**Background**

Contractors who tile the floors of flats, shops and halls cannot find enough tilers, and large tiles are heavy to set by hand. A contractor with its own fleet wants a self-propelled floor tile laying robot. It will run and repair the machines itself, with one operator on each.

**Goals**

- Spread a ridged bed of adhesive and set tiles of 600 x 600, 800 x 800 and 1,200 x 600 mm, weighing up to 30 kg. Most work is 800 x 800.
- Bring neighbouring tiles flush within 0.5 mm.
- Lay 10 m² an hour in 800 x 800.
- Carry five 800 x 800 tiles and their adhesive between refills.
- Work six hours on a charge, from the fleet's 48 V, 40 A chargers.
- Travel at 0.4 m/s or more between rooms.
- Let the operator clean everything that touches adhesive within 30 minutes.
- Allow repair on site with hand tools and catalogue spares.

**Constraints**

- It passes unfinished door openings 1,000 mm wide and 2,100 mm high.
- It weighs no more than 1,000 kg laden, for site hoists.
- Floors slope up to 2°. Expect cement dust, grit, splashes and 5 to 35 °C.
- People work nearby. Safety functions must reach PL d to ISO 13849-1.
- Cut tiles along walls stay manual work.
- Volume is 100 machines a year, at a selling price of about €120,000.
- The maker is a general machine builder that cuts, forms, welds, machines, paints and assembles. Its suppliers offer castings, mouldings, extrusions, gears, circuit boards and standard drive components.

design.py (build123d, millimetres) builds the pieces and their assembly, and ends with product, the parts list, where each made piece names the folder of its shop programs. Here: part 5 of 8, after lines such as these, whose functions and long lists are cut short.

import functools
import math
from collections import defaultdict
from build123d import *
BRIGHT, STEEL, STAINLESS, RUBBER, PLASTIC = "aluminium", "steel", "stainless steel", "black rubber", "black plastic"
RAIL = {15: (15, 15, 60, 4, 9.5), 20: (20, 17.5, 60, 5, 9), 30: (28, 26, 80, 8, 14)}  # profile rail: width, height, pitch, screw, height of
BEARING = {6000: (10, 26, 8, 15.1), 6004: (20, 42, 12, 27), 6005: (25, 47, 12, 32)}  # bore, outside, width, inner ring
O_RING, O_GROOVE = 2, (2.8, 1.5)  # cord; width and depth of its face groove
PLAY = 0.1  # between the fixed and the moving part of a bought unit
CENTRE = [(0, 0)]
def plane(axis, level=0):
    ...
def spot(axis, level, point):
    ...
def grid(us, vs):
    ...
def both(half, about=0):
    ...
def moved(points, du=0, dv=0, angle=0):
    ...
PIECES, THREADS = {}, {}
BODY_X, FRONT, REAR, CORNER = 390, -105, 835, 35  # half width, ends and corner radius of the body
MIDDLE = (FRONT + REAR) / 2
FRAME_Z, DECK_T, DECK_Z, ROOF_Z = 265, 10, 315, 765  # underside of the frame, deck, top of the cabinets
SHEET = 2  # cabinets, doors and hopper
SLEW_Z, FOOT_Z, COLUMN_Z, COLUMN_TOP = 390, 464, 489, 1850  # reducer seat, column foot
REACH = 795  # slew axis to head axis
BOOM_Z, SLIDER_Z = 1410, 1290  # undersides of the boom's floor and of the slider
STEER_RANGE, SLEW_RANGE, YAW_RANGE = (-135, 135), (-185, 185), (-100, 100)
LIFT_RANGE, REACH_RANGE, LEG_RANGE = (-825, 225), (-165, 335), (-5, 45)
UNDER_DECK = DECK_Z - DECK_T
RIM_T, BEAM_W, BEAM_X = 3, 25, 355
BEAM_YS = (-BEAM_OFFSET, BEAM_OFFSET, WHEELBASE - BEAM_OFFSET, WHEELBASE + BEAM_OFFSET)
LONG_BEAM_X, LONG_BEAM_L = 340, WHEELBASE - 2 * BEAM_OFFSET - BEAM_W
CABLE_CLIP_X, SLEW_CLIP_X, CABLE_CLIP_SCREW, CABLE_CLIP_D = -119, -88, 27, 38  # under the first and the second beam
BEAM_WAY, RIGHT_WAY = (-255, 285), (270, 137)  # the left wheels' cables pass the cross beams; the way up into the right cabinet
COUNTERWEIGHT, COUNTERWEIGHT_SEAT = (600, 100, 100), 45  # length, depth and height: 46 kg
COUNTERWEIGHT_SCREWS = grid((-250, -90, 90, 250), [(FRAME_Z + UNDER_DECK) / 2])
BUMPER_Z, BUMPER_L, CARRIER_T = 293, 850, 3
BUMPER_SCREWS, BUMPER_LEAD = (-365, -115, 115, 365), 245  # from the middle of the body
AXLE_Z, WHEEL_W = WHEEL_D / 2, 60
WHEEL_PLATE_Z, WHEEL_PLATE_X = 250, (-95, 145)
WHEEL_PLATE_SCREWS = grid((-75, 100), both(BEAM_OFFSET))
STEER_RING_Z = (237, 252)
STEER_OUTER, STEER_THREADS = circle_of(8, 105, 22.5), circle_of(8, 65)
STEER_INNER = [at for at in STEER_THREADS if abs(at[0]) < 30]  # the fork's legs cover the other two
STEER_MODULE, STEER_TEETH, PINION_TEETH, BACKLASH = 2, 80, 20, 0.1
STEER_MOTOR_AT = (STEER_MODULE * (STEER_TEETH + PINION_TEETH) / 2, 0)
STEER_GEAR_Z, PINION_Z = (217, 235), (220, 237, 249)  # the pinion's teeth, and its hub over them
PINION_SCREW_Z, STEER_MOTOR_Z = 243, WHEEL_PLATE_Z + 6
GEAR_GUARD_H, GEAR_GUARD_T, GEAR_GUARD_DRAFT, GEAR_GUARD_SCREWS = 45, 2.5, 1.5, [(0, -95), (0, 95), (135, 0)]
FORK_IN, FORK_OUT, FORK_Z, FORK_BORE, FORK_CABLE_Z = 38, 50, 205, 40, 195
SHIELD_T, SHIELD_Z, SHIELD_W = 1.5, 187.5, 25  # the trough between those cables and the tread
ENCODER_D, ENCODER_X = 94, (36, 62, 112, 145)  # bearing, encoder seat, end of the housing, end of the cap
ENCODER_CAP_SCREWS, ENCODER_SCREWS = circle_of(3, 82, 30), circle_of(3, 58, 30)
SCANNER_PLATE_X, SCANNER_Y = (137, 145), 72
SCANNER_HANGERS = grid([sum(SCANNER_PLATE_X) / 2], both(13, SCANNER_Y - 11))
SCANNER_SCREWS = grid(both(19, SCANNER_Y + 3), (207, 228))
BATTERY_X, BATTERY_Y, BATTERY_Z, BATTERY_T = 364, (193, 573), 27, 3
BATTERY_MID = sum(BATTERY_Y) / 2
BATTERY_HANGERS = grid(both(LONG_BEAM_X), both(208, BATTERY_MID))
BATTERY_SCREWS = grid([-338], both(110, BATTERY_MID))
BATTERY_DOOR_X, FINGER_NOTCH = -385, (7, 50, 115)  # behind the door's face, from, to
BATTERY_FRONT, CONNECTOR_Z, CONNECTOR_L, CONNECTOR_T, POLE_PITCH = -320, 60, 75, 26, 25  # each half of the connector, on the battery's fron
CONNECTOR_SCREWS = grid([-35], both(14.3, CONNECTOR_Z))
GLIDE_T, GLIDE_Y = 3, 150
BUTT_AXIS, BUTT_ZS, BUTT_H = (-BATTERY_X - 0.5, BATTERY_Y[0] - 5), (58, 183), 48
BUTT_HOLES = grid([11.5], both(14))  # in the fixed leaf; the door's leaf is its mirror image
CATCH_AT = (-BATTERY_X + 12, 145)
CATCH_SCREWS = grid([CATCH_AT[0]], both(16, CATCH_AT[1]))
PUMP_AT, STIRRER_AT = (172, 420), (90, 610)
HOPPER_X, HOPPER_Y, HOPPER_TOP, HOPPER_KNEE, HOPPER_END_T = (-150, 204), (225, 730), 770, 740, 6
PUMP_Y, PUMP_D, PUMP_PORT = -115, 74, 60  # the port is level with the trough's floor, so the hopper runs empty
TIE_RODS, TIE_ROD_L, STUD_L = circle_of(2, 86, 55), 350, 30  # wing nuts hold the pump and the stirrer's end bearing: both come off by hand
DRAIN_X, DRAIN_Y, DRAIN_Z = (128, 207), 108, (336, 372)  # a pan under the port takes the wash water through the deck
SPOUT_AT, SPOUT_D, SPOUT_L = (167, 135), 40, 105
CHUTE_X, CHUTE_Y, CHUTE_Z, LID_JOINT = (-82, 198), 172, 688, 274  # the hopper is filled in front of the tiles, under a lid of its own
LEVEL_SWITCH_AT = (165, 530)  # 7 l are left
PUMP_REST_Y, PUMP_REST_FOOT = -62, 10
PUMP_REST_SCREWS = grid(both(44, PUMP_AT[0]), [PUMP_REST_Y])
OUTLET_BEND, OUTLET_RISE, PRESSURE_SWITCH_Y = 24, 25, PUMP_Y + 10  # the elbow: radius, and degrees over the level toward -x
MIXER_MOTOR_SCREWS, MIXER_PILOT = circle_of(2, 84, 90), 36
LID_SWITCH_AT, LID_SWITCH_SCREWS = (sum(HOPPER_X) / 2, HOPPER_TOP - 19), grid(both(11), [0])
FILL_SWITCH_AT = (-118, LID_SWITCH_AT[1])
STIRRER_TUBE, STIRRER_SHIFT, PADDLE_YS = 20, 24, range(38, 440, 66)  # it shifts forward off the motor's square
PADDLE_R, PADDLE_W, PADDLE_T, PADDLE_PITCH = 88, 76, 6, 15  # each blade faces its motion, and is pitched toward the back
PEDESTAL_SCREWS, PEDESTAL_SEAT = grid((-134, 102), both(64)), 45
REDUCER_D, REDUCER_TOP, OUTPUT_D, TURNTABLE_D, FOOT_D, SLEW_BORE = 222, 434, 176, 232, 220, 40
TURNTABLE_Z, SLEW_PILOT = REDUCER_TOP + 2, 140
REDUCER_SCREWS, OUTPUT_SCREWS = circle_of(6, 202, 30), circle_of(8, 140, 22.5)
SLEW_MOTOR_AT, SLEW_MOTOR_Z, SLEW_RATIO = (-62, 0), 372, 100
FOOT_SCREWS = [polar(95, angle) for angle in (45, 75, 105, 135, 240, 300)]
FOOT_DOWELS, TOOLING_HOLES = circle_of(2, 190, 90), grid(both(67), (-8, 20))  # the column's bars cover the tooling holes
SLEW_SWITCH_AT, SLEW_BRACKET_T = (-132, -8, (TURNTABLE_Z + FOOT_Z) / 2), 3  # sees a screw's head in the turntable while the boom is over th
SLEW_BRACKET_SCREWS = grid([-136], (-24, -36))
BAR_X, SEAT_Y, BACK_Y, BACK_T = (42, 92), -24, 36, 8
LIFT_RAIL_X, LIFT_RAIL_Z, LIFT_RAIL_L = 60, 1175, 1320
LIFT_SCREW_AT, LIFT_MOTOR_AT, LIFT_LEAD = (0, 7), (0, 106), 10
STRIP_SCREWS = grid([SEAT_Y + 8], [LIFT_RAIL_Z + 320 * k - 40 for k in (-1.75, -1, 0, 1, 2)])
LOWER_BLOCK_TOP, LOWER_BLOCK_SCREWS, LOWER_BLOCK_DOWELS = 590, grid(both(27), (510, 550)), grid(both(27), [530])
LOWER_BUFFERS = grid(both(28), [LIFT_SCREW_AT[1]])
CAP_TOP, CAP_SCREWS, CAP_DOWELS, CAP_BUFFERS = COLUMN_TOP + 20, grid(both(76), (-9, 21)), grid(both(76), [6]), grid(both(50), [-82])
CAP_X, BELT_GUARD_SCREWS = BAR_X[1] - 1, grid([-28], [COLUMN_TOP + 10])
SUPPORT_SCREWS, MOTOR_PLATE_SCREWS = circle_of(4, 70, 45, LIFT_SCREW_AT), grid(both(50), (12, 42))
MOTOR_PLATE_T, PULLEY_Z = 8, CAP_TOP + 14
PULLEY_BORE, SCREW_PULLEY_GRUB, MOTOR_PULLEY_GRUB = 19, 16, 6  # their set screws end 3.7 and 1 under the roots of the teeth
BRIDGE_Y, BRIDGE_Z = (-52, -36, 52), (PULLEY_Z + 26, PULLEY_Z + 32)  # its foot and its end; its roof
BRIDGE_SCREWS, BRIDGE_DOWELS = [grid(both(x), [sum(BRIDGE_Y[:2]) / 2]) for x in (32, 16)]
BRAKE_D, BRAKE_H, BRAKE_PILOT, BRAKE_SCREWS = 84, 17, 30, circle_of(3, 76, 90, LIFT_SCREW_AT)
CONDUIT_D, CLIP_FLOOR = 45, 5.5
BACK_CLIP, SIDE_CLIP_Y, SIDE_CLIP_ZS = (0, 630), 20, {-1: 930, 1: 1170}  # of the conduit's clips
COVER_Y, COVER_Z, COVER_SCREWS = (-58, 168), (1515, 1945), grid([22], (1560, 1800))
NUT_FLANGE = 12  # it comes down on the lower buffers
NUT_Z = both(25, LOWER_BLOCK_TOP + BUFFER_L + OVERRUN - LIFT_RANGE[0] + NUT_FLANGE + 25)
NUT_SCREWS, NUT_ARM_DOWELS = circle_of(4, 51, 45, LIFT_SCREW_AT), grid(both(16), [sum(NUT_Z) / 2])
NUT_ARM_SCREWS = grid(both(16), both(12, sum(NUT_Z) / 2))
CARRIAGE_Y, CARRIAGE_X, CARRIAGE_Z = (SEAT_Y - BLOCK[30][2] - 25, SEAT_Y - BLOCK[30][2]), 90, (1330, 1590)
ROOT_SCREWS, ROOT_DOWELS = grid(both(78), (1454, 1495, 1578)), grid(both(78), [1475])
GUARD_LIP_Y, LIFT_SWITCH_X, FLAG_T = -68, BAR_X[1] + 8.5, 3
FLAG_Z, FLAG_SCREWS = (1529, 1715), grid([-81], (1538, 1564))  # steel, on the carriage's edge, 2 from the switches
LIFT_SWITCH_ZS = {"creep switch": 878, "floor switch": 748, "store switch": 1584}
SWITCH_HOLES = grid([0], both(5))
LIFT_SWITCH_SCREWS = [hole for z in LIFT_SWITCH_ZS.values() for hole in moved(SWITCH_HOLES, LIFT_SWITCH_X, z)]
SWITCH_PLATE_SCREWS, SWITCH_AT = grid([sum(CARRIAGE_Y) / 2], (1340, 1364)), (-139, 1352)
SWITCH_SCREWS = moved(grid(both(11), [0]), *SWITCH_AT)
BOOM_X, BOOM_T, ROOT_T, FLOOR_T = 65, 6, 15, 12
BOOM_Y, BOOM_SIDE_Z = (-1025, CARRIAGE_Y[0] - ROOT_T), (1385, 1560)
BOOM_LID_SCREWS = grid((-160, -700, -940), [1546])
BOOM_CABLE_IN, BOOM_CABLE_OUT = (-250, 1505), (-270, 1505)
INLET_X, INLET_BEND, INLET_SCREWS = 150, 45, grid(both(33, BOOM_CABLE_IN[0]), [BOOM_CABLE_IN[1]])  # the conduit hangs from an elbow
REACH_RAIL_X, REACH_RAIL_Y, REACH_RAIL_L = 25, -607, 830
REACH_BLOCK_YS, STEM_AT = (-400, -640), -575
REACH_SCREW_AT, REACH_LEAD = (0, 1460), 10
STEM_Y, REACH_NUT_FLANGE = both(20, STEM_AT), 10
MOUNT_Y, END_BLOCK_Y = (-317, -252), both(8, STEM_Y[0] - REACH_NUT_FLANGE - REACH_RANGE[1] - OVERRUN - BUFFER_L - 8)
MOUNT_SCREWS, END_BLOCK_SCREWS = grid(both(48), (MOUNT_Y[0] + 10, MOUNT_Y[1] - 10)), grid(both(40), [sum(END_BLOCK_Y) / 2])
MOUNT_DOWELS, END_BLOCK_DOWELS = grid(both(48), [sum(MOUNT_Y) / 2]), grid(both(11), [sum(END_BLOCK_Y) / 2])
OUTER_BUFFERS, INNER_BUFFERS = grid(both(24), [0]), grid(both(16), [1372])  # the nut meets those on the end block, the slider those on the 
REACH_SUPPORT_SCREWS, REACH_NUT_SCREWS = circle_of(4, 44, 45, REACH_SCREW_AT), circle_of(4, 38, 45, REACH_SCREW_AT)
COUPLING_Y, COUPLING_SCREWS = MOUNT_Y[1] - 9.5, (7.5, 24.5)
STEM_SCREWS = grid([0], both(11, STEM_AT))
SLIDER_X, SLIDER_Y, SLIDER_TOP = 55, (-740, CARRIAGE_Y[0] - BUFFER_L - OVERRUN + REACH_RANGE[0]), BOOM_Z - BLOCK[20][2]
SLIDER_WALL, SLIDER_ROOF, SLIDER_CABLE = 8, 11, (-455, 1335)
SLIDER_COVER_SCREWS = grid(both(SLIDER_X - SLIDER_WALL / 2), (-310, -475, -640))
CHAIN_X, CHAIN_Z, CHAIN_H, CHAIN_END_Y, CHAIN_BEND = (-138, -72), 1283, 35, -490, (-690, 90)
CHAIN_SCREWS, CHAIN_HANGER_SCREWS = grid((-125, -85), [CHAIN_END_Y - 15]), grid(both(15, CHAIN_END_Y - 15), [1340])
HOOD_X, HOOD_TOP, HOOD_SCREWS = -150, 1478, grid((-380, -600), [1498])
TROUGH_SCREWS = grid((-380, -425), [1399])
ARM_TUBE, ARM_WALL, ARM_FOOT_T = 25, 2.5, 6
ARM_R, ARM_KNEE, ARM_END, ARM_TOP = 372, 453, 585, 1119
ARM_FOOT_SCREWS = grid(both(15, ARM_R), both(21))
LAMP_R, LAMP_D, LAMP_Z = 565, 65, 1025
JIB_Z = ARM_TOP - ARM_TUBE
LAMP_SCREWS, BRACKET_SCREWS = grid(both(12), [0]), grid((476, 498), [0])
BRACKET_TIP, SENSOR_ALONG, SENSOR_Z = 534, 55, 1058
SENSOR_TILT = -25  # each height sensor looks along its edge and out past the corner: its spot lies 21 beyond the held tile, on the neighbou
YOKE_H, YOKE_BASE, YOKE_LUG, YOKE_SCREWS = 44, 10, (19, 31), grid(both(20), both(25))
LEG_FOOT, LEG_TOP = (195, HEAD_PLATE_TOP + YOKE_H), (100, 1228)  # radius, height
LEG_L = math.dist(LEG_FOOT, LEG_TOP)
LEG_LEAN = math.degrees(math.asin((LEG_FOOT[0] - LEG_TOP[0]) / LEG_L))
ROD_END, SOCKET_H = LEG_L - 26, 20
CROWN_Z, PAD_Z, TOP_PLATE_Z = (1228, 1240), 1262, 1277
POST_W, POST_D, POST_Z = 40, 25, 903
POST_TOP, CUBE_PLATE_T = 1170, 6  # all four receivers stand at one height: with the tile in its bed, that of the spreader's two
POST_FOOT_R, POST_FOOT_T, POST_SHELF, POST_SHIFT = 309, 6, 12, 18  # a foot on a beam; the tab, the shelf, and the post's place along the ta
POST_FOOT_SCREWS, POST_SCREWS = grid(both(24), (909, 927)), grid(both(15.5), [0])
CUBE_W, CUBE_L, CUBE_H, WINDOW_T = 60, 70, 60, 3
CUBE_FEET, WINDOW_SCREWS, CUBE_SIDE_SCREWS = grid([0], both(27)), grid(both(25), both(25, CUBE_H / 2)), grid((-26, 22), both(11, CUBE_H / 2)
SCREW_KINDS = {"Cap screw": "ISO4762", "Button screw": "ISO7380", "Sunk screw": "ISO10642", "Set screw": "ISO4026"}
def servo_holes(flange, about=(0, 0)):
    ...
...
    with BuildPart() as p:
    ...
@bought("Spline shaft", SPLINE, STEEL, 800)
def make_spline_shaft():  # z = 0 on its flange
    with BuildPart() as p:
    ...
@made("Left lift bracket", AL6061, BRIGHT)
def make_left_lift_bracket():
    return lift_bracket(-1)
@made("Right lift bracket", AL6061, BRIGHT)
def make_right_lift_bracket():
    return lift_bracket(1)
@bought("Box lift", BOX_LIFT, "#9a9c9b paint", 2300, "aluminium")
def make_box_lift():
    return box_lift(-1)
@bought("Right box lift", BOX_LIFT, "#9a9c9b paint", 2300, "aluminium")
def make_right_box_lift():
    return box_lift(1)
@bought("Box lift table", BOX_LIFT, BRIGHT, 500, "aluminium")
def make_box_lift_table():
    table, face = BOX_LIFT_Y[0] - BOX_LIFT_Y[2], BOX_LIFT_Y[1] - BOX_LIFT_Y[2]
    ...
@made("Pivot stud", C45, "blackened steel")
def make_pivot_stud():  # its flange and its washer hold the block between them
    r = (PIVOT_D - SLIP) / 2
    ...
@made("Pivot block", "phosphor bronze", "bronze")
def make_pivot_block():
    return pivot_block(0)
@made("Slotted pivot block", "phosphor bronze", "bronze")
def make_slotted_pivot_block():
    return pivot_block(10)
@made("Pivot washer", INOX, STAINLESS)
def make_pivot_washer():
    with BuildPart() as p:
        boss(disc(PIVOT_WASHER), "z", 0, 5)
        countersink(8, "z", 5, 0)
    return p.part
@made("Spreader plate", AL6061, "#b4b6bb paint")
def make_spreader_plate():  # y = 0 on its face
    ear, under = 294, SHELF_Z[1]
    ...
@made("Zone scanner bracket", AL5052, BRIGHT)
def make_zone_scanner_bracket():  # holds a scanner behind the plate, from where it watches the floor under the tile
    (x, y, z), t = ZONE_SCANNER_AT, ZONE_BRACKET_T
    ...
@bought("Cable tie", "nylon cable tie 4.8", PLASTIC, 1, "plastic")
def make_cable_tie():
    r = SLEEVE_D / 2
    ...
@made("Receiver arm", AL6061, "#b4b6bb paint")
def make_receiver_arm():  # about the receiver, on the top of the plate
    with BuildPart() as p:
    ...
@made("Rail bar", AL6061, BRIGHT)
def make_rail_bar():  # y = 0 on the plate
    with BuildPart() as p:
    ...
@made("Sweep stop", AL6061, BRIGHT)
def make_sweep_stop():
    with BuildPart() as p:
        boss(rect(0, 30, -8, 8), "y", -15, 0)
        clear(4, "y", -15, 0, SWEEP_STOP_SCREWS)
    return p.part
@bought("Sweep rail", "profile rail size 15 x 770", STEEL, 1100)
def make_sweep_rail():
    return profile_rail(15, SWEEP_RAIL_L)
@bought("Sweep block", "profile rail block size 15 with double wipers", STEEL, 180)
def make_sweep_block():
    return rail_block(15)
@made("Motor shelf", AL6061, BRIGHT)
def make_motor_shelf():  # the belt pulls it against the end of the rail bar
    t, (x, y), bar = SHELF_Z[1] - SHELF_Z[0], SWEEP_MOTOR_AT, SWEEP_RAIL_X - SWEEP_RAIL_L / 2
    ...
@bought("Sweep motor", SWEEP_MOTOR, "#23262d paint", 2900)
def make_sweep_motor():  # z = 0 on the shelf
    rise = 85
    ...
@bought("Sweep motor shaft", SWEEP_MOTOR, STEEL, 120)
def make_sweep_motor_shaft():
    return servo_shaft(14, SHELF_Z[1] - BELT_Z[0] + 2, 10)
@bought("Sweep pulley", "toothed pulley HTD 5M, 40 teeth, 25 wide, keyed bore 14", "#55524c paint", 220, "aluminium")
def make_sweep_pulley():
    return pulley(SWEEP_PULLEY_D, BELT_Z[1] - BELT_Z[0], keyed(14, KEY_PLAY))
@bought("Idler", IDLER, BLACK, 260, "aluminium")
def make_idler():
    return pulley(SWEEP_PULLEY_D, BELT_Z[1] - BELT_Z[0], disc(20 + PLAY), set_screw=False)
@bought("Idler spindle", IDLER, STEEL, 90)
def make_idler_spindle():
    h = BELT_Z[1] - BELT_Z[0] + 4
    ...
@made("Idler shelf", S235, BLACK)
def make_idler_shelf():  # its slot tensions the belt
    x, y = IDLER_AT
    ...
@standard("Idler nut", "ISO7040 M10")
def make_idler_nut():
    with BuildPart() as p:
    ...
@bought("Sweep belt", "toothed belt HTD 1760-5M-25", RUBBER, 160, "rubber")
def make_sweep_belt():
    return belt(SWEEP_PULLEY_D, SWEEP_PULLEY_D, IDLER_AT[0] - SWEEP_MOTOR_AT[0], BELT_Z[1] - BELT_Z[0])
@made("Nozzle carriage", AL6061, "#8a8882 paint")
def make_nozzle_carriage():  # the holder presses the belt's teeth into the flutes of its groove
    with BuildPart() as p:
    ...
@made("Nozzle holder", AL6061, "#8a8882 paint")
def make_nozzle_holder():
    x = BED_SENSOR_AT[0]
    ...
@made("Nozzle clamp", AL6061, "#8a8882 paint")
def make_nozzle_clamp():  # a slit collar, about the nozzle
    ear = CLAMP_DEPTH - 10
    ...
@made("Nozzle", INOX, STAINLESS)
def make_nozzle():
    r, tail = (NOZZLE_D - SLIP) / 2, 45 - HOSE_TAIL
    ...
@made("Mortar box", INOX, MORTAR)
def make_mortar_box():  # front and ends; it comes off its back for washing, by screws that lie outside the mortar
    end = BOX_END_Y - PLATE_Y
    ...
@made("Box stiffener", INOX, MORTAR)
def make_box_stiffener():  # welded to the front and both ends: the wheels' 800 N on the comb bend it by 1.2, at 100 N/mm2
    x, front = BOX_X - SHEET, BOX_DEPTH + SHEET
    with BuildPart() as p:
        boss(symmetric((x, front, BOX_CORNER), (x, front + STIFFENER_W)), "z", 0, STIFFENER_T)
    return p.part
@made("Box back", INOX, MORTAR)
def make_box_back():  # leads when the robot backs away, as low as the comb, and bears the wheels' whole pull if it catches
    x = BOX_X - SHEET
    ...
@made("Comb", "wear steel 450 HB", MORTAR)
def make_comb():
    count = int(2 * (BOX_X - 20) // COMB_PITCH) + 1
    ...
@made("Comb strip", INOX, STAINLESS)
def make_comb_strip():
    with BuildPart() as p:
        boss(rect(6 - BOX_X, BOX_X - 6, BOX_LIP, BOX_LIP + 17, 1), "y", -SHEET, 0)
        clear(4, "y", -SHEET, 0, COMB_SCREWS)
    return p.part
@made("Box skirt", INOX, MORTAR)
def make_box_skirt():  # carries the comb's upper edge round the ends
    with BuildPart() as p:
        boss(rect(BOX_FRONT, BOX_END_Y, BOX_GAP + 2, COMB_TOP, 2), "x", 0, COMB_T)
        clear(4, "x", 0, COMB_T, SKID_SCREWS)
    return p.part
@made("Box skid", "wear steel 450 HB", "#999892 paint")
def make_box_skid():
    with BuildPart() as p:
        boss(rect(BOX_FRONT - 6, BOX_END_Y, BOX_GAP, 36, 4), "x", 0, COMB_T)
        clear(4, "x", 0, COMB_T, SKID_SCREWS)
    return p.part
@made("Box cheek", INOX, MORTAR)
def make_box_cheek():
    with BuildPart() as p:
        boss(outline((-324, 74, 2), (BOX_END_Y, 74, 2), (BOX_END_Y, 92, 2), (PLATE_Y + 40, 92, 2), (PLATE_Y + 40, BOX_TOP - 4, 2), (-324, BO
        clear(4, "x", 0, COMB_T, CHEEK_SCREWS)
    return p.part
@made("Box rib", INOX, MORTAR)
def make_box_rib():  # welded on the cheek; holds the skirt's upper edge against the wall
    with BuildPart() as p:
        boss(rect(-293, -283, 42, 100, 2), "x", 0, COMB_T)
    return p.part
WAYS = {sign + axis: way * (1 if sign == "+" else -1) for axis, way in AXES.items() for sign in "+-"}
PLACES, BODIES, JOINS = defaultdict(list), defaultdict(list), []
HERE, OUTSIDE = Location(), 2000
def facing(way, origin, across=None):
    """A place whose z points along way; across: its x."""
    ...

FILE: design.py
class Bench:
    """A sub-assembly, built aside. Places and ways are given in its frame; come is the side from which a piece arrives."""

    def __init__(self, name, frame=HERE, body="chassis", steps=None):
        self.name, self.frame, self.body, self.steps = name, frame, body, [] if steps is None else steps

    def on(self, at=HERE, body=None):
        """The same bench, in another frame or on another body."""
        return Bench(self.name, self.frame * at, body or self.body, self.steps)

    def aside(self, name, at=HERE, body=None):
        return Bench(name, self.frame * at, body or self.body)

    def point(self, *at):
        return tuple((self.frame * Pos(*at)).position)

    def way(self, way):
        return tuple(Vector(self.point(*WAYS.get(way, way))) - self.frame.position)

    def copy(self, piece, at, body=None):
        PLACES[piece].append(self.frame * at)
        name = f"{piece}-{len(PLACES[piece])}"
        BODIES[body or self.body].append(name)
        return name

    def step(self, names, come, travel=OUTSIDE):
        how = {"path": [self.way(move) for move in come]} if isinstance(come, list) else {"in_place": come} if come in ("wound", "tied", "poured") else {"from": self.way(come), "travel": travel}
        self.steps.append({"put": names, **how})

    def put(self, make, at=HERE, come="+z", body=None, far=OUTSIDE, **joins):
        name = self.copy(make.piece, at, body)
        self.step([name], come, far)
        for how, others in joins.items():
            join(how, name, *others)
        return name

    def unit(self, at, come, fixed, moving, body, moving_at=HERE, far=OUTSIDE):
        """The fixed and the moving part of one bought unit."""
        names = [self.copy(fixed.piece, at), self.copy(moving.piece, at * moving_at, body)]
        self.step(names, come, far)
        return names

    def screws(self, size, come, level, points, kind="Cap screw", far=0, lock=False, patch=False, path=None):
        """Their heads bear at this level. Locked are those that shake, turn or close a wet wall, and those too short to stay tight."""
        m, length = map(int, size[1:].split("x"))
        piece = f"{kind} {size}" + (", nylon patch" if patch else ", thread lock" * (lock or kind == "Set screw" or length <= 2 * m))
        PIECES[piece] = {"bought": f"{SCREW_KINDS[kind]} {size}", "finish": "blackened steel" if kind == "Cap screw" else STAINLESS}
        names = [self.copy(piece, facing(come, spot(come[1], level, at))) for at in points]
        self.step(names, path or come, far or length + 10)
        return names

    def buttons(self, *args, far=0):
        return self.screws(*args, kind="Button screw", far=far)

    def sunk(self, *args, **more):
        return self.screws(*args, kind="Sunk screw", **more)

    def nuts(self, m, sheet, come, level, points):
        """Self-clinching nuts, on the face of a sheet at this level."""
        for at in points:
            self.put({4: make_small_clinch_nut, 6: make_clinch_nut}[m], facing(come, spot(come[1], level, at)), come, far=8, press=[sheet])

    def bush(self, make, wall, come, level, at):
        self.put(make, facing(come, spot(come[1], level, at)), come, far=20, press=[wall])

    def dowels(self, make, piece, come, level, points):
        """Pressed half way into the face of a piece at this level."""
        half = make().bounding_box().size.Z / 2
        for at in points:
            self.put(make, facing(come, spot(come[1], level, at)) * Pos(0, 0, -half), come, far=30, press=[piece])

    def take(self, group, come):
        self.steps.append({"group": group.name, "steps": group.steps})
        self.step(["@" + group.name], come)


def join(how, name, *others):
    JOINS.extend([name, other, how] for other in others)


JOINTS, DRIVES, COUPLES, LOOPS, STOPS = [], [], [], [], []


def joint(bench, name, kind, on, moves, axis, span=None, at=(0, 0, 0), **more):
    JOINTS.append({"name": name, "type": kind, "on": on, "moves": moves, "at": bench.point(*at), "axis": bench.way(axis), **({"range": span} if span else {}), **more})


def drive(name, by, rated, peak, speed, brake=True):
    DRIVES.append({"joint": name, "by": by, "rated": rated, "peak": peak, "speed": speed, "brake": brake})


robot = Bench("robot")


def weld_frame():
    deck = robot.put(make_deck, Pos(0, 0, DECK_Z))
    beams = [robot.put(make, Pos(0, y, FRAME_Z), "-z", weld=[deck]) for make, y in zip((make_front_beam, make_cross_beam, make_cross_beam, make_rear_beam), BEAM_YS)]
    for x in both(LONG_BEAM_X):
        robot.put(make_long_beam, Pos(x, MIDDLE, FRAME_Z), "-z", weld=[deck, *beams[1:3]])
    rims = []
    for make, at in ((make_front_rim, Pos(0, FRONT, FRAME_Z)), (make_rear_rim, Pos(0, REAR, FRAME_Z) * Rot(0, 0, 180))):
        half = robot.aside(make.piece.lower(), at)
        rims.append(half.put(make, weld=[deck, *rims]))
        for come, x in zip(("+x", "-x"), both(BODY_X - RIM_T)):
            half.nuts(4, rims[-1], come, x, RIM_NUTS)
        robot.take(half, "-z")
    for at in DECK_BUSHES:
        robot.bush(make_wide_bush, deck, "-z", UNDER_DECK, at)
    for make, at in DECK_SEALS.items():
        robot.put(make, Pos(*at, UNDER_DECK), "-z", far=20, press=[deck])
    for beam, come, y in zip(beams[1:], ("-y", "+y"), (BEAM_YS[1] - BEAM_W / 2, BEAM_YS[2] + BEAM_W / 2)):
        robot.put(make_beam_bush, facing(come, spot("y", y, BEAM_WAY)), come, far=40, press=[beam])
    for at in (Pos(CABLE_CLIP_X, BEAM_YS[0], FRAME_Z), Pos(SLEW_CLIP_X, BEAM_YS[1] + CABLE_CLIP_SCREW, FRAME_Z) * Rot(0, 0, -90)):
        clip = robot.on(at)
        clip.put(make_cable_clip, come="-z")
        clip.screws("M6x12", "-z", -2, [(CABLE_CLIP_SCREW, 0)])
    for angle in (0, 180):
        side = robot.on(Pos(0, MIDDLE, BUMPER_Z) * Rot(0, 0, angle) * Pos(BODY_X, 0, 0))
        carrier = side.put(make_bumper_carrier, come="+x")
        side.sunk("M4x8", "+x", CARRIER_T, grid(BUMPER_SCREWS, [0]))
        side.put(make_bump_strip, Pos(CARRIER_T, 0, 0), "+x", glue=[carrier])


def fit_wheel_module(n, x, y):
    """Front modules turn their motors outward, rear ones their encoders."""
    fork, wheel, pinion = f"fork {n}", f"wheel {n}", f"steering pinion {n}"
    module = robot.aside(f"wheel module {n}", Pos(x, y, 0) * Rot(0, 0, 180 * (x < 0)))
    turning = module.on(Rot(0, 0, 180 * (y > 0)), fork)
    axle = turning.on(Pos(0, 0, AXLE_Z))
    plate = module.put(make_wheel_plate, Pos(0, 0, WHEEL_PLATE_Z))
    if x < 0:
        module.put(make_motor_collar, Pos(*STEER_MOTOR_AT, FRAME_Z), glue=[plate])
    steer = module.unit(facing("-z", (*STEER_MOTOR_AT, STEER_MOTOR_Z), "-x"), "+z", make_steering_motor, make_steering_motor_shaft, pinion, Rot(0, 0, 180 - 180 / PINION_TEETH))
    module.sunk("M5x12", "-z", WHEEL_PLATE_Z, servo_holes(60, STEER_MOTOR_AT), lock=True)
    module.unit(Pos(0, 0, STEER_RING_Z[0]), "-z", make_steering_bearing_outer_ring, make_steering_bearing_inner_ring, fork)
    module.screws("M5x20", "-z", STEER_RING_Z[0] + 6, STEER_OUTER)
    gear = turning.put(make_steering_gear, Pos(0, 0, STEER_GEAR_Z[0]), "-z")
    legs = axle.put(make_wheel_fork, come="-z")
    for make, come, x_out in ((make_encoder_cable_grip, "-x", -FORK_OUT), (make_motor_cable_grip, "+x", FORK_OUT)):
        turning.bush(make, legs, come, x_out, (0, FORK_CABLE_Z))
    turning.put(make_tyre_shield, Pos(0, 0, FORK_Z), "-z")
    turning.screws("M5x45", "-z", FORK_Z - SHIELD_T, STEER_INNER)

    hub = module.on(Pos(*STEER_MOTOR_AT, 0) * Rot(0, 0, 180 / PINION_TEETH), pinion)
    small = hub.put(make_steering_pinion, Pos(0, 0, PINION_Z[0]), "-z")
    hub.screws("M4x6", "+x", 15, [(0, PINION_SCREW_Z)], "Set screw")
    module.put(make_gear_guard, Pos(0, 0, WHEEL_PLATE_Z), "-z")
    module.screws("M4x12", "-z", WHEEL_PLATE_Z - GEAR_GUARD_T, GEAR_GUARD_SCREWS, far=70, patch=True)  # liquid thread lock would crack the ABS

    tyre = axle.put(make_wheel, come="-z", body=wheel)
    motor = axle.unit(HERE, "+x", make_wheel_motor, make_wheel_motor_shaft, wheel)
    axle.screws("M6x20", "+x", FORK_OUT + 10, servo_holes(80))
    support = axle.aside(f"encoder housing {n}", facing("-x", (0, 0, 0), "-y"))
    housing = support.put(make_encoder_housing)
    outer, inner = support.unit(Pos(0, 0, ENCODER_X[0]), "-z", make_wheel_bearing_outer_ring, make_wheel_bearing_inner_ring, wheel)
    join("press", outer, housing)
    join("press", inner, motor[1])
    axle.take(support, "-x")
    end = axle.on(facing("-x", (0, 0, 0), "-y"))
    end.unit(Pos(0, 0, ENCODER_X[1]), "+z", make_wheel_encoder, make_wheel_encoder_hub, wheel, Rot(0, 0, 180))
    end.screws("M4x8", "+z", ENCODER_X[1] + 1, ENCODER_SCREWS, far=60)
    end.put(make_encoder_cap)
    end.screws("M5x100", "+z", ENCODER_X[3] - 5, ENCODER_CAP_SCREWS)

    scans = (x < 0) == (y == 0)  # front left and rear right
    if scans:
        module.put(make_scanner_plate, Pos(SCANNER_PLATE_X[0], 0, WHEEL_PLATE_Z), "+x")
        module.screws("M4x25", "+z", FRAME_Z, SCANNER_HANGERS)
    robot.take(module, "-z")
    under = robot.on(module.frame)
    under.screws("M8x20", "-z", WHEEL_PLATE_Z + 8, WHEEL_PLATE_SCREWS)
    if scans:
        under.put(make_safety_scanner, Pos(SCANNER_PLATE_X[0], SCANNER_Y + 3, WHEEL_PLATE_Z), "+y")
        under.screws("M3x16", "+x", SCANNER_PLATE_X[1], SCANNER_SCREWS)

    joint(module, f"steer {n}", "hinge", "chassis", fork, "+z", STEER_RANGE)
    joint(hub, pinion, "hinge", "chassis", pinion, "+z", at=(0, 0, PINION_Z[1]))
    joint(robot, wheel, "hinge", fork, wheel, "+x", at=(x, y, AXLE_Z))
    COUPLES.append({"follows": pinion, "drive": f"steer {n}", "ratio": -STEER_TEETH / PINION_TEETH, "between": [small, gear]})
    drive(f"steer {n}", steer, 55, 160, 90, brake=False)
    drive(wheel, motor, 57, 170, 320)
    wire_wheel_module(n, module, turning)
    return wheel, tyre


def fit_counterweight():
    robot.put(make_counterweight, Pos(0, REAR, DECK_Z), "+y")
    robot.screws("M12x70", "+y", REAR + COUNTERWEIGHT_SEAT, COUNTERWEIGHT_SCREWS)


def fit_battery():
    box = robot.aside("battery box")
    tray = box.put(make_battery_box, Pos(0, BATTERY_MID, BATTERY_Z))
    box.nuts(6, tray, "-z", BATTERY_Z, BATTERY_SCREWS)
    box.nuts(4, tray, "+y", BATTERY_Y[0] + BATTERY_T, BOX_HINGE_NUTS)
    box.put(make_battery_box_end, Pos(BATTERY_X - BATTERY_T, BATTERY_MID, BATTERY_Z), "+x", weld=[tray])
    floor = BATTERY_Z + BATTERY_T
    for y in both(GLIDE_Y, BATTERY_MID):
        box.put(make_glide_strip, Pos(0, y, floor), glue=[tray])
    box.put(make_battery, Pos(0, BATTERY_MID, floor), "-x")
    box.screws("M6x12", "+z", floor + 4, BATTERY_SCREWS)
    robot.take(box, "-z")
    robot.screws("M8x20", "-z", FRAME_Z - BATTERY_T, BATTERY_HANGERS)
    connector = robot.on(Pos(BATTERY_FRONT, BATTERY_MID, floor))
    connector.unit(HERE, "-x", make_battery_socket, make_battery_plug, "chassis")
    connector.screws("M6x35", "-x", -CONNECTOR_T, CONNECTOR_SCREWS)
    catch = robot.put(make_magnet_catch, Pos(CATCH_AT[0], BATTERY_Y[1] - BATTERY_T, CATCH_AT[1]), "-x")
    robot.buttons("M4x12", "+y", BATTERY_Y[1], CATCH_SCREWS)
    leaf = robot.aside("battery door", body="battery door")
    door = leaf.put(make_battery_door, Pos(BATTERY_DOOR_X, BATTERY_MID, (FRAME_Z - 3 + BATTERY_Z) / 2))
    leaf.nuts(4, door, "+y", BATTERY_Y[0] + SHEET, DOOR_HINGE_NUTS)
    robot.take(leaf, "-x")
    for z in BUTT_ZS:
        hinge = robot.on(Pos(*BUTT_AXIS, z))
        hinge.unit(HERE, "-y", make_butt_hinge, make_butt_hinge_leaf, "battery door", far=20)
        hinge.sunk("M4x8", "-y", 2, BUTT_HOLES)
        hinge.on(body="battery door").sunk("M4x8", "-y", 2, [(-u, v) for u, v in BUTT_HOLES])
    joint(hinge, "battery door", "hinge", "chassis", "battery door", "+z", (0, 90), holds_by=[catch, door])


def fit_hopper():
    hopper = robot.aside("hopper")
    trough = hopper.put(make_hopper, Pos(PUMP_AT[0], HOPPER_Y[0], PUMP_AT[1]))
    end = hopper.put(make_hopper_front, Pos(0, HOPPER_Y[0], DECK_Z), "-y", weld=[trough])
    chute = hopper.put(make_fill_chute, weld=[end])
    for x in (CHUTE_X[0] - SHEET, CHUTE_X[1]):
        hopper.put(make_chute_cheek, Pos(x, 0, 0), weld=[end, chute])
    pan = hopper.put(make_drain_pan, Pos(0, 0, DRAIN_Z[0]), "-y", weld=[end])
    hopper.put(make_drain_spout, Pos(*SPOUT_AT, DRAIN_Z[0] - SPOUT_L), "-z", weld=[pan])
    hopper.put(make_hopper_back, Pos(0, HOPPER_Y[1], DECK_Z), "+y", weld=[trough])
    robot.take(hopper, "+z")
    robot.screws("M6x16", "+z", DECK_Z + HOPPER_END_T, HOPPER_FEET)

    stirrer = robot.aside("stirrer", Pos(STIRRER_AT[0], HOPPER_Y[0] + 2 + STIRRER_SHIFT, STIRRER_AT[1]), "stirrer")
    shaft = stirrer.put(make_stirrer_shaft)
    for k, y in enumerate(PADDLE_YS):
        stirrer.on(Pos(0, y, 0) * Rot(0, 90 * k, 0)).put(make_stirrer_paddle, Rot(0, 0, PADDLE_PITCH), weld=[shaft])
    robot.take(stirrer, "+z")
    front, back, proud = HOPPER_Y[0] - HOPPER_END_T, HOPPER_Y[1] + HOPPER_END_T, O_RING / 2 - O_GROOVE[1]
    studs, rods = moved(MIXER_MOTOR_SCREWS, *STIRRER_AT), moved(TIE_RODS, *PUMP_AT)
    for make, length, places in ((make_bearing_stud, STUD_L, studs), (make_tie_rod, TIE_ROD_L, rods)):  # they stay in the hopper, with thread lock
        for at in places:
            robot.put(make, facing("-y", spot("y", HOPPER_Y[0] - length, at)), "-y")
    bearing = robot.aside("end bearing", Pos(STIRRER_AT[0], front, STIRRER_AT[1]) * Rot(0, 0, 180))
    bearing.unit(HERE, "+y", make_end_bearing, make_end_bearing_stub, "stirrer")
    bearing.put(make_mixer_seal, facing("-y", (0, -proud, 0)), "-y")
    robot.take(bearing, "-y")
    robot.put(make_pump_rest, Pos(PUMP_AT[0], PUMP_REST_Y, DECK_Z), "+x")
    robot.screws("M6x20", "+z", DECK_Z + PUMP_REST_FOOT, PUMP_REST_SCREWS)
    pump = robot.aside("mortar pump")
    flange = pump.on(Pos(PUMP_AT[0], front, PUMP_AT[1]))
    case, _ = flange.unit(HERE, "-y", make_mortar_pump, make_feed_screw, "feed screw")
    flange.put(make_pump_seal, facing("+y", (0, proud, 0)), "+y")
    pump.put(make_pressure_switch, Pos(PUMP_AT[0], PRESSURE_SWITCH_Y, PUMP_AT[1]), "+x")
    pump.on(Plane(OUTLET_AT, z_dir=OUTLET_WAY).location).put(make_hose_ferrule, crimp=[case])
    robot.take(pump, "-y")
    for level, places in ((front - 10, studs), (PUMP_Y, rods)):
        for at in places:
            robot.put(make_wing_nut, facing("-y", spot("y", level, at)), "-y", far=20)
    for body, (x, z) in (("feed screw", PUMP_AT), ("stirrer", STIRRER_AT)):
        gearing = robot.aside(f"{body} motor", Pos(x, back, z))
        motor = gearing.unit(HERE, "+y", make_mixer_motor, make_mixer_motor_shaft, body)
        gearing.put(make_mixer_seal, facing("-y", (0, -proud, 0)), "-y")
        robot.take(gearing, "+y")
        robot.screws("M6x16", "+y", back + 10, moved(MIXER_MOTOR_SCREWS, x, z), lock=True)
        joint(robot, body, "hinge", "chassis", body, "+y", at=(x, back, z))
        drive(body, motor, 22, 55, 720, brake=False)
    robot.put(make_lid_switch, Pos(LID_SWITCH_AT[0], back, LID_SWITCH_AT[1]), "+y")
    robot.screws("M4x16", "+y", back + 10, moved(LID_SWITCH_SCREWS, *LID_SWITCH_AT), lock=True)
    robot.put(make_lid_switch, Pos(FILL_SWITCH_AT[0], front - 10, FILL_SWITCH_AT[1]), "-y")
    robot.screws("M4x16", "-y", front - 10, moved(LID_SWITCH_SCREWS, *FILL_SWITCH_AT), lock=True)
    robot.put(make_level_switch, Pos(LEVEL_SWITCH_AT[0], back, LEVEL_SWITCH_AT[1]), "+y")


def fit_slew():
    base = robot.aside("slew base")
    base.put(make_pedestal, Pos(0, 0, DECK_Z))
    motor = base.unit(facing("+z", (*SLEW_MOTOR_AT, SLEW_MOTOR_Z), "+y"), "-z", make_slew_motor, make_slew_motor_shaft, "slew rotor")
    base.screws("M6x20", "-z", SLEW_MOTOR_Z - 8, servo_holes(80, SLEW_MOTOR_AT))
    gear = base.put(make_slew_input_gear, facing("+z", (*SLEW_MOTOR_AT, SLEW_Z), "+y"), body="slew rotor")
    base.on(body="slew rotor").sunk("M5x16", "+z", SLEW_Z + 20, [SLEW_MOTOR_AT], lock=True)
    robot.take(base, "+z")
    robot.screws("M10x55", "+z", DECK_Z + PEDESTAL_SEAT, PEDESTAL_SCREWS)
    _, output = robot.unit(Pos(0, 0, SLEW_Z), "+z", make_slew_reducer, make_slew_reducer_output, "column")
    robot.screws("M8x50", "+z", REDUCER_TOP - 9, REDUCER_SCREWS)
    turning = robot.on(body="column")
    marked = turning.aside("turntable")
    table = marked.put(make_turntable, Pos(0, 0, TURNTABLE_Z))
    marked.screws("M8x12", "+x", TURNTABLE_D / 2, [(0, SLEW_SWITCH_AT[2])])
    turning.take(marked, "+z")
    turning.screws("M10x30", "+z", FOOT_Z - 11, OUTPUT_SCREWS)
    turning.dowels(make_dowel, table, "+z", FOOT_Z, FOOT_DOWELS)
    x, y, z = SLEW_SWITCH_AT
    watch = robot.aside("slew switch")
    watch.put(make_slew_switch_bracket, Pos(0, 0, SLEW_Z))
    watch.put(make_lift_switch, Pos(x, y, z) * Rot(0, 0, 180), "+y")
    watch.buttons("M3x10", "-y", y - SLEW_BRACKET_T, moved(SWITCH_HOLES, x, z))
    robot.take(watch, "+z")
    robot.screws("M4x12", "+z", SLEW_Z + SLEW_BRACKET_T, SLEW_BRACKET_SCREWS)
    joint(robot, "slew", "hinge", "chassis", "column", "+z", SLEW_RANGE, (0, 0, REDUCER_TOP), after={"lift": 100})
    joint(robot, "slew rotor", "hinge", "chassis", "slew rotor", "+z", at=(*SLEW_MOTOR_AT, SLEW_MOTOR_Z))
    COUPLES.append({"follows": "slew rotor", "drive": "slew", "ratio": -SLEW_RATIO, "between": [gear, output], "unit": True})
    drive("slew", motor, 190, 570, 45)

def fit_column():
    column = robot.aside("column", body="column")
    foot = column.put(make_column_foot, Pos(0, 0, FOOT_Z))
    bars = [column.put(make, Pos(0, 0, COLUMN_Z), weld=[foot]) for make in (make_left_column_bar, make_right_column_bar)]
    column.put(make_column_back, Pos(0, BACK_Y, COLUMN_Z), "+y", weld=[foot, *bars])
    for x in both(LIFT_RAIL_X):
        column.put(make_lift_rail, facing("-y", (x, SEAT_Y, LIFT_RAIL_Z), "+z"), "-y")
        column.screws("M8x30", "-y", SEAT_Y - RAIL[30][4], grid([x], LIFT_RAIL_ZS))

    spindle = column.aside("lift screw", Pos(*LIFT_SCREW_AT, 0), "lift screw")
    screw, nut = spindle.unit(Pos(0, 0, LOWER_BLOCK_TOP), "+z", make_lift_screw, make_lift_nut, "carriage", Pos(0, 0, NUT_Z[0] - LOWER_BLOCK_TOP))
    fixed = spindle.on(Pos(0, -LIFT_SCREW_AT[1], 0), "column")
    rider = fixed.on(body="carriage")
    arm = rider.put(make_lift_nut_arm, Pos(0, 0, NUT_Z[0]))
    rider.screws("M6x25", "-z", NUT_Z[0] - NUT_FLANGE, NUT_SCREWS)
    rider.dowels(make_small_dowel, arm, "-y", CARRIAGE_Y[1], NUT_ARM_DOWELS)
    outer, inner = spindle.on(body="column").unit(Pos(0, 0, LOWER_BLOCK_TOP - BEARING[6004][2]), "-z", make_lift_bearing_outer_ring, make_lift_bearing_inner_ring, "lift screw")
    join("press", inner, screw)
    block = fixed.put(make_lower_bearing_block, Pos(0, 0, COLUMN_Z), "-z", press=[outer])
    fixed.dowels(make_small_dowel, block, "+y", BACK_Y, LOWER_BLOCK_DOWELS)
    for x, y in LOWER_BUFFERS:
        fixed.put(make_buffer, Pos(x, y, LOWER_BLOCK_TOP), [(0, 0, 12), (math.copysign(100, x), 0, 0)])
    column.take(spindle, "-y")
    column.screws("M6x20", "+y", BACK_Y + BACK_T, LOWER_BLOCK_SCREWS)
    for x, z in LIFT_BLOCKS:
        column.put(make_lift_block, facing("-y", (x, SEAT_Y, z), "+z"), body="carriage")

    for bar, at in zip(bars, CAP_DOWELS):
        column.dowels(make_small_dowel, bar, "+z", COLUMN_TOP, [at])
    cap = column.put(make_column_cap, Pos(0, 0, COLUMN_TOP))
    column.screws("M8x35", "+z", CAP_TOP, CAP_SCREWS)
    for at in CAP_BUFFERS:
        column.put(make_buffer, facing("-z", (*at, COLUMN_TOP)), "-z", far=40)
    column.unit(Pos(*LIFT_SCREW_AT, CAP_TOP), "+z", make_lift_support, make_lift_support_inner_rings, "lift screw")
    column.screws("M6x20", "+z", CAP_TOP, SUPPORT_SCREWS)
    column.put(make_key, Pos(*LIFT_SCREW_AT, PULLEY_Z + 12), "+x", "lift screw")
    driven = column.put(make_lift_pulley, Pos(*LIFT_SCREW_AT, PULLEY_Z), body="lift screw")
    column.on(body="lift screw").screws(f"M5x{SCREW_PULLEY_GRUB}", "-x", -PULLEY_BORE / 2 - SCREW_PULLEY_GRUB, [(LIFT_SCREW_AT[1], PULLEY_Z + 12)], "Set screw")
    column.put(make_lift_motor_plate, Pos(0, 0, CAP_TOP))
    column.screws("M8x25", "+z", CAP_TOP + MOTOR_PLATE_T, MOTOR_PLATE_SCREWS)
    motor = column.unit(Pos(*LIFT_MOTOR_AT, CAP_TOP), "-z", make_lift_motor, make_lift_motor_shaft, "lift rotor", far=100)
    column.screws("M6x16", "-z", CAP_TOP - 8, servo_holes(80, LIFT_MOTOR_AT), far=220)
    driver = column.put(make_lift_motor_pulley, Pos(*LIFT_MOTOR_AT, PULLEY_Z), body="lift rotor")
    column.on(body="lift rotor").screws(f"M5x{MOTOR_PULLEY_GRUB}", "-x", -PULLEY_BORE / 2 - MOTOR_PULLEY_GRUB, [(LIFT_MOTOR_AT[1], PULLEY_Z + 12)], "Set screw")
    band = column.put(make_lift_belt, Pos(*LIFT_SCREW_AT, PULLEY_Z + 2) * Rot(0, 0, 90), "wound")
    column.dowels(make_small_dowel, cap, "+z", CAP_TOP, BRIDGE_DOWELS)
    column.put(make_brake_bridge, Pos(0, 0, CAP_TOP))
    column.screws("M6x65", "+z", BRIDGE_Z[1], BRIDGE_SCREWS)
    column.unit(Pos(*LIFT_SCREW_AT, BRIDGE_Z[1]), "+z", make_screw_brake, make_screw_brake_hub, "lift screw")
    column.screws("M4x25", "+z", BRIDGE_Z[1] + BRAKE_H, BRAKE_SCREWS, lock=True)
    column.put(make_lift_motor_cover, Pos(0, 0, COVER_Z[0]), "+y")
    column.put(make_belt_guard, Pos(0, 0, CAP_TOP), "-y")
    for make, side, come in ((make_left_rail_guard, -1, "-x"), (make_right_rail_guard, 1, "+x")):
        column.buttons("M4x8", come, side * (BAR_X[1] + 1.5), COVER_SCREWS)
        column.buttons("M4x8", come, side * (CAP_X + 1.5), BELT_GUARD_SCREWS)
        column.put(make, Pos(side * BAR_X[1], 0, COLUMN_Z), come)
        column.buttons("M4x10", come, side * (BAR_X[1] + SHEET), STRIP_SCREWS)
    for z in LIFT_SWITCH_ZS.values():
        column.put(make_lift_switch, Pos(LIFT_SWITCH_X, GUARD_LIP_Y, z), "-y")
    column.buttons("M3x10", "+y", GUARD_LIP_Y + SHEET, LIFT_SWITCH_SCREWS)
    robot.take(column, "+z")
    standing = robot.on(body="column")
    for screws in (FOOT_SCREWS[:4], FOOT_SCREWS[4:]):
        standing.screws("M10x35", "+z", COLUMN_Z - 11, screws, far=400)
    for at in (Pos(BACK_CLIP[0], BACK_Y + BACK_T, BACK_CLIP[1]), *[Pos(side * BAR_X[1], SIDE_CLIP_Y, z) * Rot(0, 0, -90 * side) for side, z in SIDE_CLIP_ZS.items()]):
        clip = standing.on(at)
        clip.put(make_conduit_clip, come=[(0, 20, 0), (0, 0, 200)])
        clip.sunk("M5x12", "+y", CLIP_FLOOR, CENTRE, path=[(0, 50, 0), (140, 0, 0)])

    carriage = robot.on(body="carriage")
    flagged = carriage.aside("carriage plate")
    plate = flagged.put(make_carriage_plate, Pos(0, CARRIAGE_Y[1], 0))
    flagged.put(make_lift_flag, Pos(CARRIAGE_X, 0, 0), "+x")
    flagged.sunk("M4x10", "+x", CARRIAGE_X + FLAG_T, FLAG_SCREWS, lock=True)
    carriage.take(flagged, "-y")
    carriage.screws("M8x25", "-y", CARRIAGE_Y[1] - 16, LIFT_BLOCK_SCREWS)
    carriage.screws("M6x30", "-y", CARRIAGE_Y[1] - 17, NUT_ARM_SCREWS)
    carriage.dowels(make_dowel, plate, "-y", CARRIAGE_Y[0], ROOT_DOWELS)
    for at in INNER_BUFFERS:
        carriage.put(make_buffer, facing("-y", spot("y", CARRIAGE_Y[0], at)), "-y")
    carriage.put(make_switch_plate, Pos(-CARRIAGE_X, 0, 0), "-x")
    carriage.sunk("M5x16", "-x", -CARRIAGE_X - 6, SWITCH_PLATE_SCREWS)
    carriage.put(make_limit_switch, Pos(-CARRIAGE_X - 6, *SWITCH_AT), "-x")
    carriage.screws("M4x16", "-x", -CARRIAGE_X - 16, SWITCH_SCREWS)

    joint(robot, "lift", "slide", "column", "carriage", "+z", LIFT_RANGE, (0, CARRIAGE_Y[1], NUT_Z[0]))
    joint(robot, "lift screw", "hinge", "column", "lift screw", "+z", at=(*LIFT_SCREW_AT, CAP_TOP))
    joint(robot, "lift rotor", "hinge", "column", "lift rotor", "+z", at=(*LIFT_MOTOR_AT, CAP_TOP))
    COUPLES.append({"follows": "lift screw", "drive": "lift", "ratio": -360 / LIFT_LEAD, "between": [screw, nut], "unit": True})
    COUPLES.append({"follows": "lift rotor", "drive": "lift screw", "between": [driver, driven], "belt": band})
    drive("lift", motor, 3000, 8400, 250)


def fit_boom():
    boom = robot.aside("boom", body="carriage")
    root = boom.put(make_boom_root, Pos(0, BOOM_Y[1], 0))
    floor = boom.put(make_boom_floor, Pos(0, 0, BOOM_Z), "-y", weld=[root])
    left = boom.put(make_left_boom_side, Pos(-BOOM_X, 0, 0), "-x", weld=[root, floor])
    boom.put(make_right_boom_side, Pos(BOOM_IN, 0, 0), "+x", weld=[root, floor])
    boom.bush(make_large_bush, left, "-x", -BOOM_X, BOOM_CABLE_OUT)
    boom.put(make_conduit_elbow, Pos(BOOM_X, *BOOM_CABLE_IN), "+x")
    boom.buttons("M5x10", "+x", BOOM_X + 5, INLET_SCREWS)
    boom.dowels(make_small_dowel, floor, "+z", FLOOR_TOP, MOUNT_DOWELS + END_BLOCK_DOWELS)
    for x in both(REACH_RAIL_X):
        boom.put(make_reach_rail, facing("-z", (x, REACH_RAIL_Y, BOOM_Z), "+y"), "-z")
    boom.screws("M5x20", "-z", BOOM_Z - RAIL[20][4], REACH_RAIL_SCREWS)
    for x, y in REACH_BLOCKS:
        boom.put(make_reach_block, facing("-z", (x, y, BOOM_Z), "+y"), "-y", "slider")

    spindle = boom.aside("reach screw", Pos(0, 0, REACH_SCREW_AT[1]))
    outward = lambda y: facing("-y", (0, y, 0))
    screw = spindle.copy("Reach screw", outward(MOUNT_Y[0]), "reach screw")
    nut = spindle.copy("Reach nut", facing("+y", (0, STEM_Y[0], 0)), "slider")
    spindle.step([screw, nut], "+z")
    spindle.put(make_reach_nut_stem, Pos(0, STEM_AT, 0), "+y", "slider")
    spindle.on(body="slider").screws("M5x20", "-y", STEM_Y[0] - REACH_NUT_FLANGE, moved(REACH_NUT_SCREWS, 0, -REACH_SCREW_AT[1]))
    spindle.unit(outward(MOUNT_Y[0]), "+y", make_reach_support, make_reach_support_inner_rings, "reach screw")
    outer, inner = spindle.unit(outward(END_BLOCK_Y[1]), "-y", make_small_bearing_outer_ring, make_small_bearing_inner_ring, "reach screw")
    join("press", inner, screw)
    spindle.put(make_reach_end_block, Pos(0, END_BLOCK_Y[1], 0), "-y", press=[outer])
    for x, z in OUTER_BUFFERS:
        spindle.put(make_buffer, facing("+y", (x, END_BLOCK_Y[1], z)), [(0, 12, 0), (math.copysign(100, x), 0, 0)])
    spindle.put(make_reach_mount, Pos(0, MOUNT_Y[1], 0), "+y")
    spindle.screws("M4x16", "-y", MOUNT_Y[0] - 6, moved(REACH_SUPPORT_SCREWS, 0, -REACH_SCREW_AT[1]))
    spindle.put(make_coupling, outward(COUPLING_Y), "+y", "reach screw")
    motor = spindle.unit(outward(MOUNT_Y[1]), "+y", make_reach_motor, make_reach_motor_shaft, "reach screw")
    for size, z in zip(("M4x8", "M4x10"), COUPLING_SCREWS):
        spindle.on(body="reach screw").screws(size, "+z", 15, [(0, COUPLING_Y - z)], "Set screw")
    spindle.screws("M5x20", "+y", MOUNT_Y[1] + 8, servo_holes(60))
    boom.take(spindle, "+z")
    boom.screws("M6x25", "+z", FLOOR_TOP + 15, MOUNT_SCREWS)
    boom.screws("M6x65", "+z", REACH_SCREW_AT[1] + 20, END_BLOCK_SCREWS)
    boom.put(make_boom_lid, Pos(0, 0, BOOM_SIDE_Z[1]))
    boom.buttons("M4x8", "-x", -BOOM_X - SHEET, BOOM_LID_SCREWS)
    boom.buttons("M4x8", "+x", BOOM_X + SHEET, BOOM_LID_SCREWS)

    slider = boom.on(body="slider")
    channel = slider.put(make_slider, Pos(0, 0, SLIDER_Z), "-z")
    slider.bush(make_medium_bush, channel, "-x", -SLIDER_X, SLIDER_CABLE)
    slider.screws("M5x16", "-z", SLIDER_TOP - SLIDER_ROOF, REACH_BLOCK_SCREWS)
    slider.screws("M8x25", "-z", SLIDER_TOP - SLIDER_ROOF, STEM_SCREWS)
    slider.put(make_slider_cover, Pos(0, 0, SLIDER_Z), "-z")
    slider.buttons("M4x10", "-z", SLIDER_Z, SLIDER_COVER_SCREWS)
    robot.take(boom, "-y")
    robot.on(body="carriage").screws("M10x35", "-y", BOOM_Y[1], ROOT_SCREWS)
    joint(robot, "reach", "slide", "carriage", "slider", "-y", REACH_RANGE, (0, STEM_AT, SLIDER_TOP))
    joint(spindle, "reach screw", "hinge", "carriage", "reach screw", "-y", at=(0, MOUNT_Y[0], 0))
    COUPLES.append({"follows": "reach screw", "drive": "reach", "ratio": -360 / REACH_LEAD, "between": [screw, nut], "unit": True})
    drive("reach", motor, 700, 2100, 250)


def fit_chain():
    chain = robot.aside("cable chain", body="carriage")
    chain.unit(HERE, "+z", make_chain_trough, make_cable_chain, "slider", Pos(CHAIN_X[0], 0, 0))
    chain.put(make_chain_hanger, Pos(0, 0, CHAIN_Z + CHAIN_H), "-x", "slider")
    chain.on(body="slider").screws("M5x16", "+z", CHAIN_Z + CHAIN_H + 3, CHAIN_SCREWS)
    robot.take(chain, "-x")
    robot.on(body="slider").screws("M5x12", "-x", -SLIDER_X - 3, CHAIN_HANGER_SCREWS)
    carriage = robot.on(body="carriage")
    carriage.buttons("M5x10", "-x", -BOOM_X - 4, TROUGH_SCREWS)
    carriage.put(make_chain_hood, come="-x")
    carriage.buttons("M5x8", "-x", -BOOM_X - SHEET, HOOD_SCREWS)


def receiver(bench, name, at):
    cube = bench.aside(name, at)
    cube.put(make_receiver_housing)
    cube.put(make_laser_receiver, come="-y")
    cube.buttons("M3x16", "-x", -CUBE_W / 2, CUBE_SIDE_SCREWS)
    cube.put(make_receiver_window, Pos(0, -CUBE_L / 2, 0), "-y")
    cube.screws("M3x10", "-y", -CUBE_L / 2, WINDOW_SCREWS)
    bench.take(cube, "+z")


def pin_yoke(bench, yoke, cross, cross_body):
    """Bearings and pins along x, through both lugs of a yoke."""
    for come, side in (("-x", -1), ("+x", 1)):
        outer, inner = bench.unit(facing(come, (side * (YOKE_LUG[1] - BEARING[6000][2]), 0, 0)), come, make_small_bearing_outer_ring, make_small_bearing_inner_ring, cross_body, far=20)
        join("press", outer, yoke)
        bench.put(make_joint_pin, facing(come, (side * (YOKE_LUG[1] - 24), 0, 0)), come, cross_body, far=30, press=[cross, inner])


def fit_camera_arm(arm, n):
    mast = arm.aside(f"camera arm {n}")
    foot = mast.put(make_arm_foot, Pos(ARM_R, 0, ARM_FOOT_Z))
    strut = mast.put(make_arm_strut, Pos(ARM_R, 0, STRUT_Z) * Rot(0, -STRUT_ANGLE, 0), weld=[foot])
    mast.put(make_arm_jib, Pos(KNEE_R, 0, ARM_TOP - ARM_TUBE / 2), "+x", weld=[strut])
    lamp = mast.on(Pos(LAMP_R, 0, LAMP_Z))
    lamp.put(make_lamp_shade, come="-z")
    lamp.screws("M4x12", "+z", JIB_Z - LAMP_Z + ARM_WALL, LAMP_SCREWS, far=40)
    lamp.put(make_camera, come="-z")
    lamp.screws("M4x6", "+x", LAMP_D / 2 - PLAY, [(0, 22)], "Set screw")
    bracket = mast.aside(f"sensor bracket {n}", Pos(BRACKET_TIP, 0, JIB_Z) * Rot(0, 0, 135))
    sheet = bracket.put(make_sensor_bracket)
    bracket.nuts(4, sheet, "-z", -SHEET, BRACKET_NUTS)
    for axis in "yx":
        bracket.nuts(4, sheet, "+" + axis, SHEET, SENSOR_SCREWS)
        bracket.put(make_height_sensor, plane(axis, -10).location * Pos(SENSOR_ALONG, SENSOR_Z - JIB_Z) * Rot(0, 0, SENSOR_TILT), "-" + axis)
        bracket.buttons("M4x25", "-" + axis, -20, SENSOR_SCREWS)
    mast.take(bracket, "-z")
    mast.screws("M4x8", "+z", JIB_Z + ARM_WALL, BRACKET_SCREWS, far=40)
    arm.take(mast, "+z")
    arm.screws("M4x12", "+z", STRUT_Z, ARM_FOOT_SCREWS)
    wire_camera_arm(arm, n, bracket)


def fit_leg(head, n, angle, side):
    cross_body, barrel, rod = f"leg cross {n}", f"leg cylinder {n}", f"leg rod {n}"
    foot = head.on(Rot(0, 0, angle) * Pos(LEG_FOOT[0], 0, LEG_FOOT[1]) * Rot(0, 0, 90))
    leaning = foot.on(Rot(-LEG_LEAN, 0, 0), cross_body)
    lower = foot.put(make_joint_yoke)
    foot.screws("M5x20", "+z", YOKE_BASE - YOKE_H, YOKE_SCREWS)
    cross = leaning.put(make_joint_cross)
    pin_yoke(foot, lower, cross, cross_body)
    leg = leaning.aside(f"leg {n}", Rot(0, 0, -90 * side), barrel)
    cylinder = leg.unit(HERE, "+z", make_leg_cylinder, make_leg_rod, rod)
    upper = leg.put(make_joint_yoke, Rot(180, 0, 0), "-z")
    leg.screws("M5x20", "-z", YOKE_H - YOKE_BASE, YOKE_SCREWS)
    leg.on(body="crown").unit(Pos(0, 0, LEG_L), "+z", make_ball_socket, make_ball_stud, rod)
    leg.step([head.copy("Ball pad", Rot(0, 0, angle) * Pos(0, 0, CROWN_Z[1]), "crown")], "+z")
    leaning.take(leg, [(0, 0, 30), (0, -400, 0)])
    pin_yoke(leaning.on(Rot(0, 0, 90), barrel), upper, cross, cross_body)
    joint(foot, f"leg {n} swing", "hinge", "head", cross_body, "+x")
    joint(leaning, f"leg {n} lean", "hinge", cross_body, barrel, "+y")
    joint(leg, f"leg {n}", "slide", barrel, rod, "+z", LEG_RANGE, (0, 0, ROD_END))
    LOOPS.append({"between": [rod, "crown"], "type": "ball", "at": leg.point(0, 0, LEG_L), "axis": leg.way("+z")})
    drive(f"leg {n}", cylinder, 1000, 2000, 25)
    wire_leg(head, leg)


def stand_post(face, make):
    """face: the side of a beam or the end of a bearer. Gives the bench on the post's axis."""
    foot = face.on(Pos(0, 0, POST_Z))
    shelf = foot.put(make_post_foot, come="-y")
    face.sunk("M4x16", "-y", -POST_FOOT_T, POST_FOOT_SCREWS)
    foot.bush(make_medium_bush, shelf, "-z", -POST_SHELF, POST_AT)
    foot.put(make, Pos(*POST_AT))
    foot.screws("M4x25", "-z", -POST_SHELF, moved(POST_SCREWS, *POST_AT))
    return face.on(Pos(*POST_AT))


def top_post(head, n, arm, post, offset, side):
    x, y, _ = post.point(0, 0, 0)
    cube = Pos(x + offset[0], y + REACH + offset[1], POST_TOP)
    seat = head.aside(f"receiver seat {n}", cube)
    plate = seat.put(make_offset_plate if any(offset) else make_receiver_plate)
    seat.put(make_small_bush, Rot(180, 0, 0), "-z", press=[plate])
    head.take(seat, "+z")
    post.sunk("M4x16", "+z", POST_TOP + CUBE_PLATE_T, POST_SCREWS)
    receiver(head, f"head receiver {n}", cube * Pos(0, 0, CUBE_PLATE_T))
    head.on(cube).screws("M4x12", "-z", 0, CUBE_FEET)
    wire_post(arm, post, head.on(cube), any(offset), side)
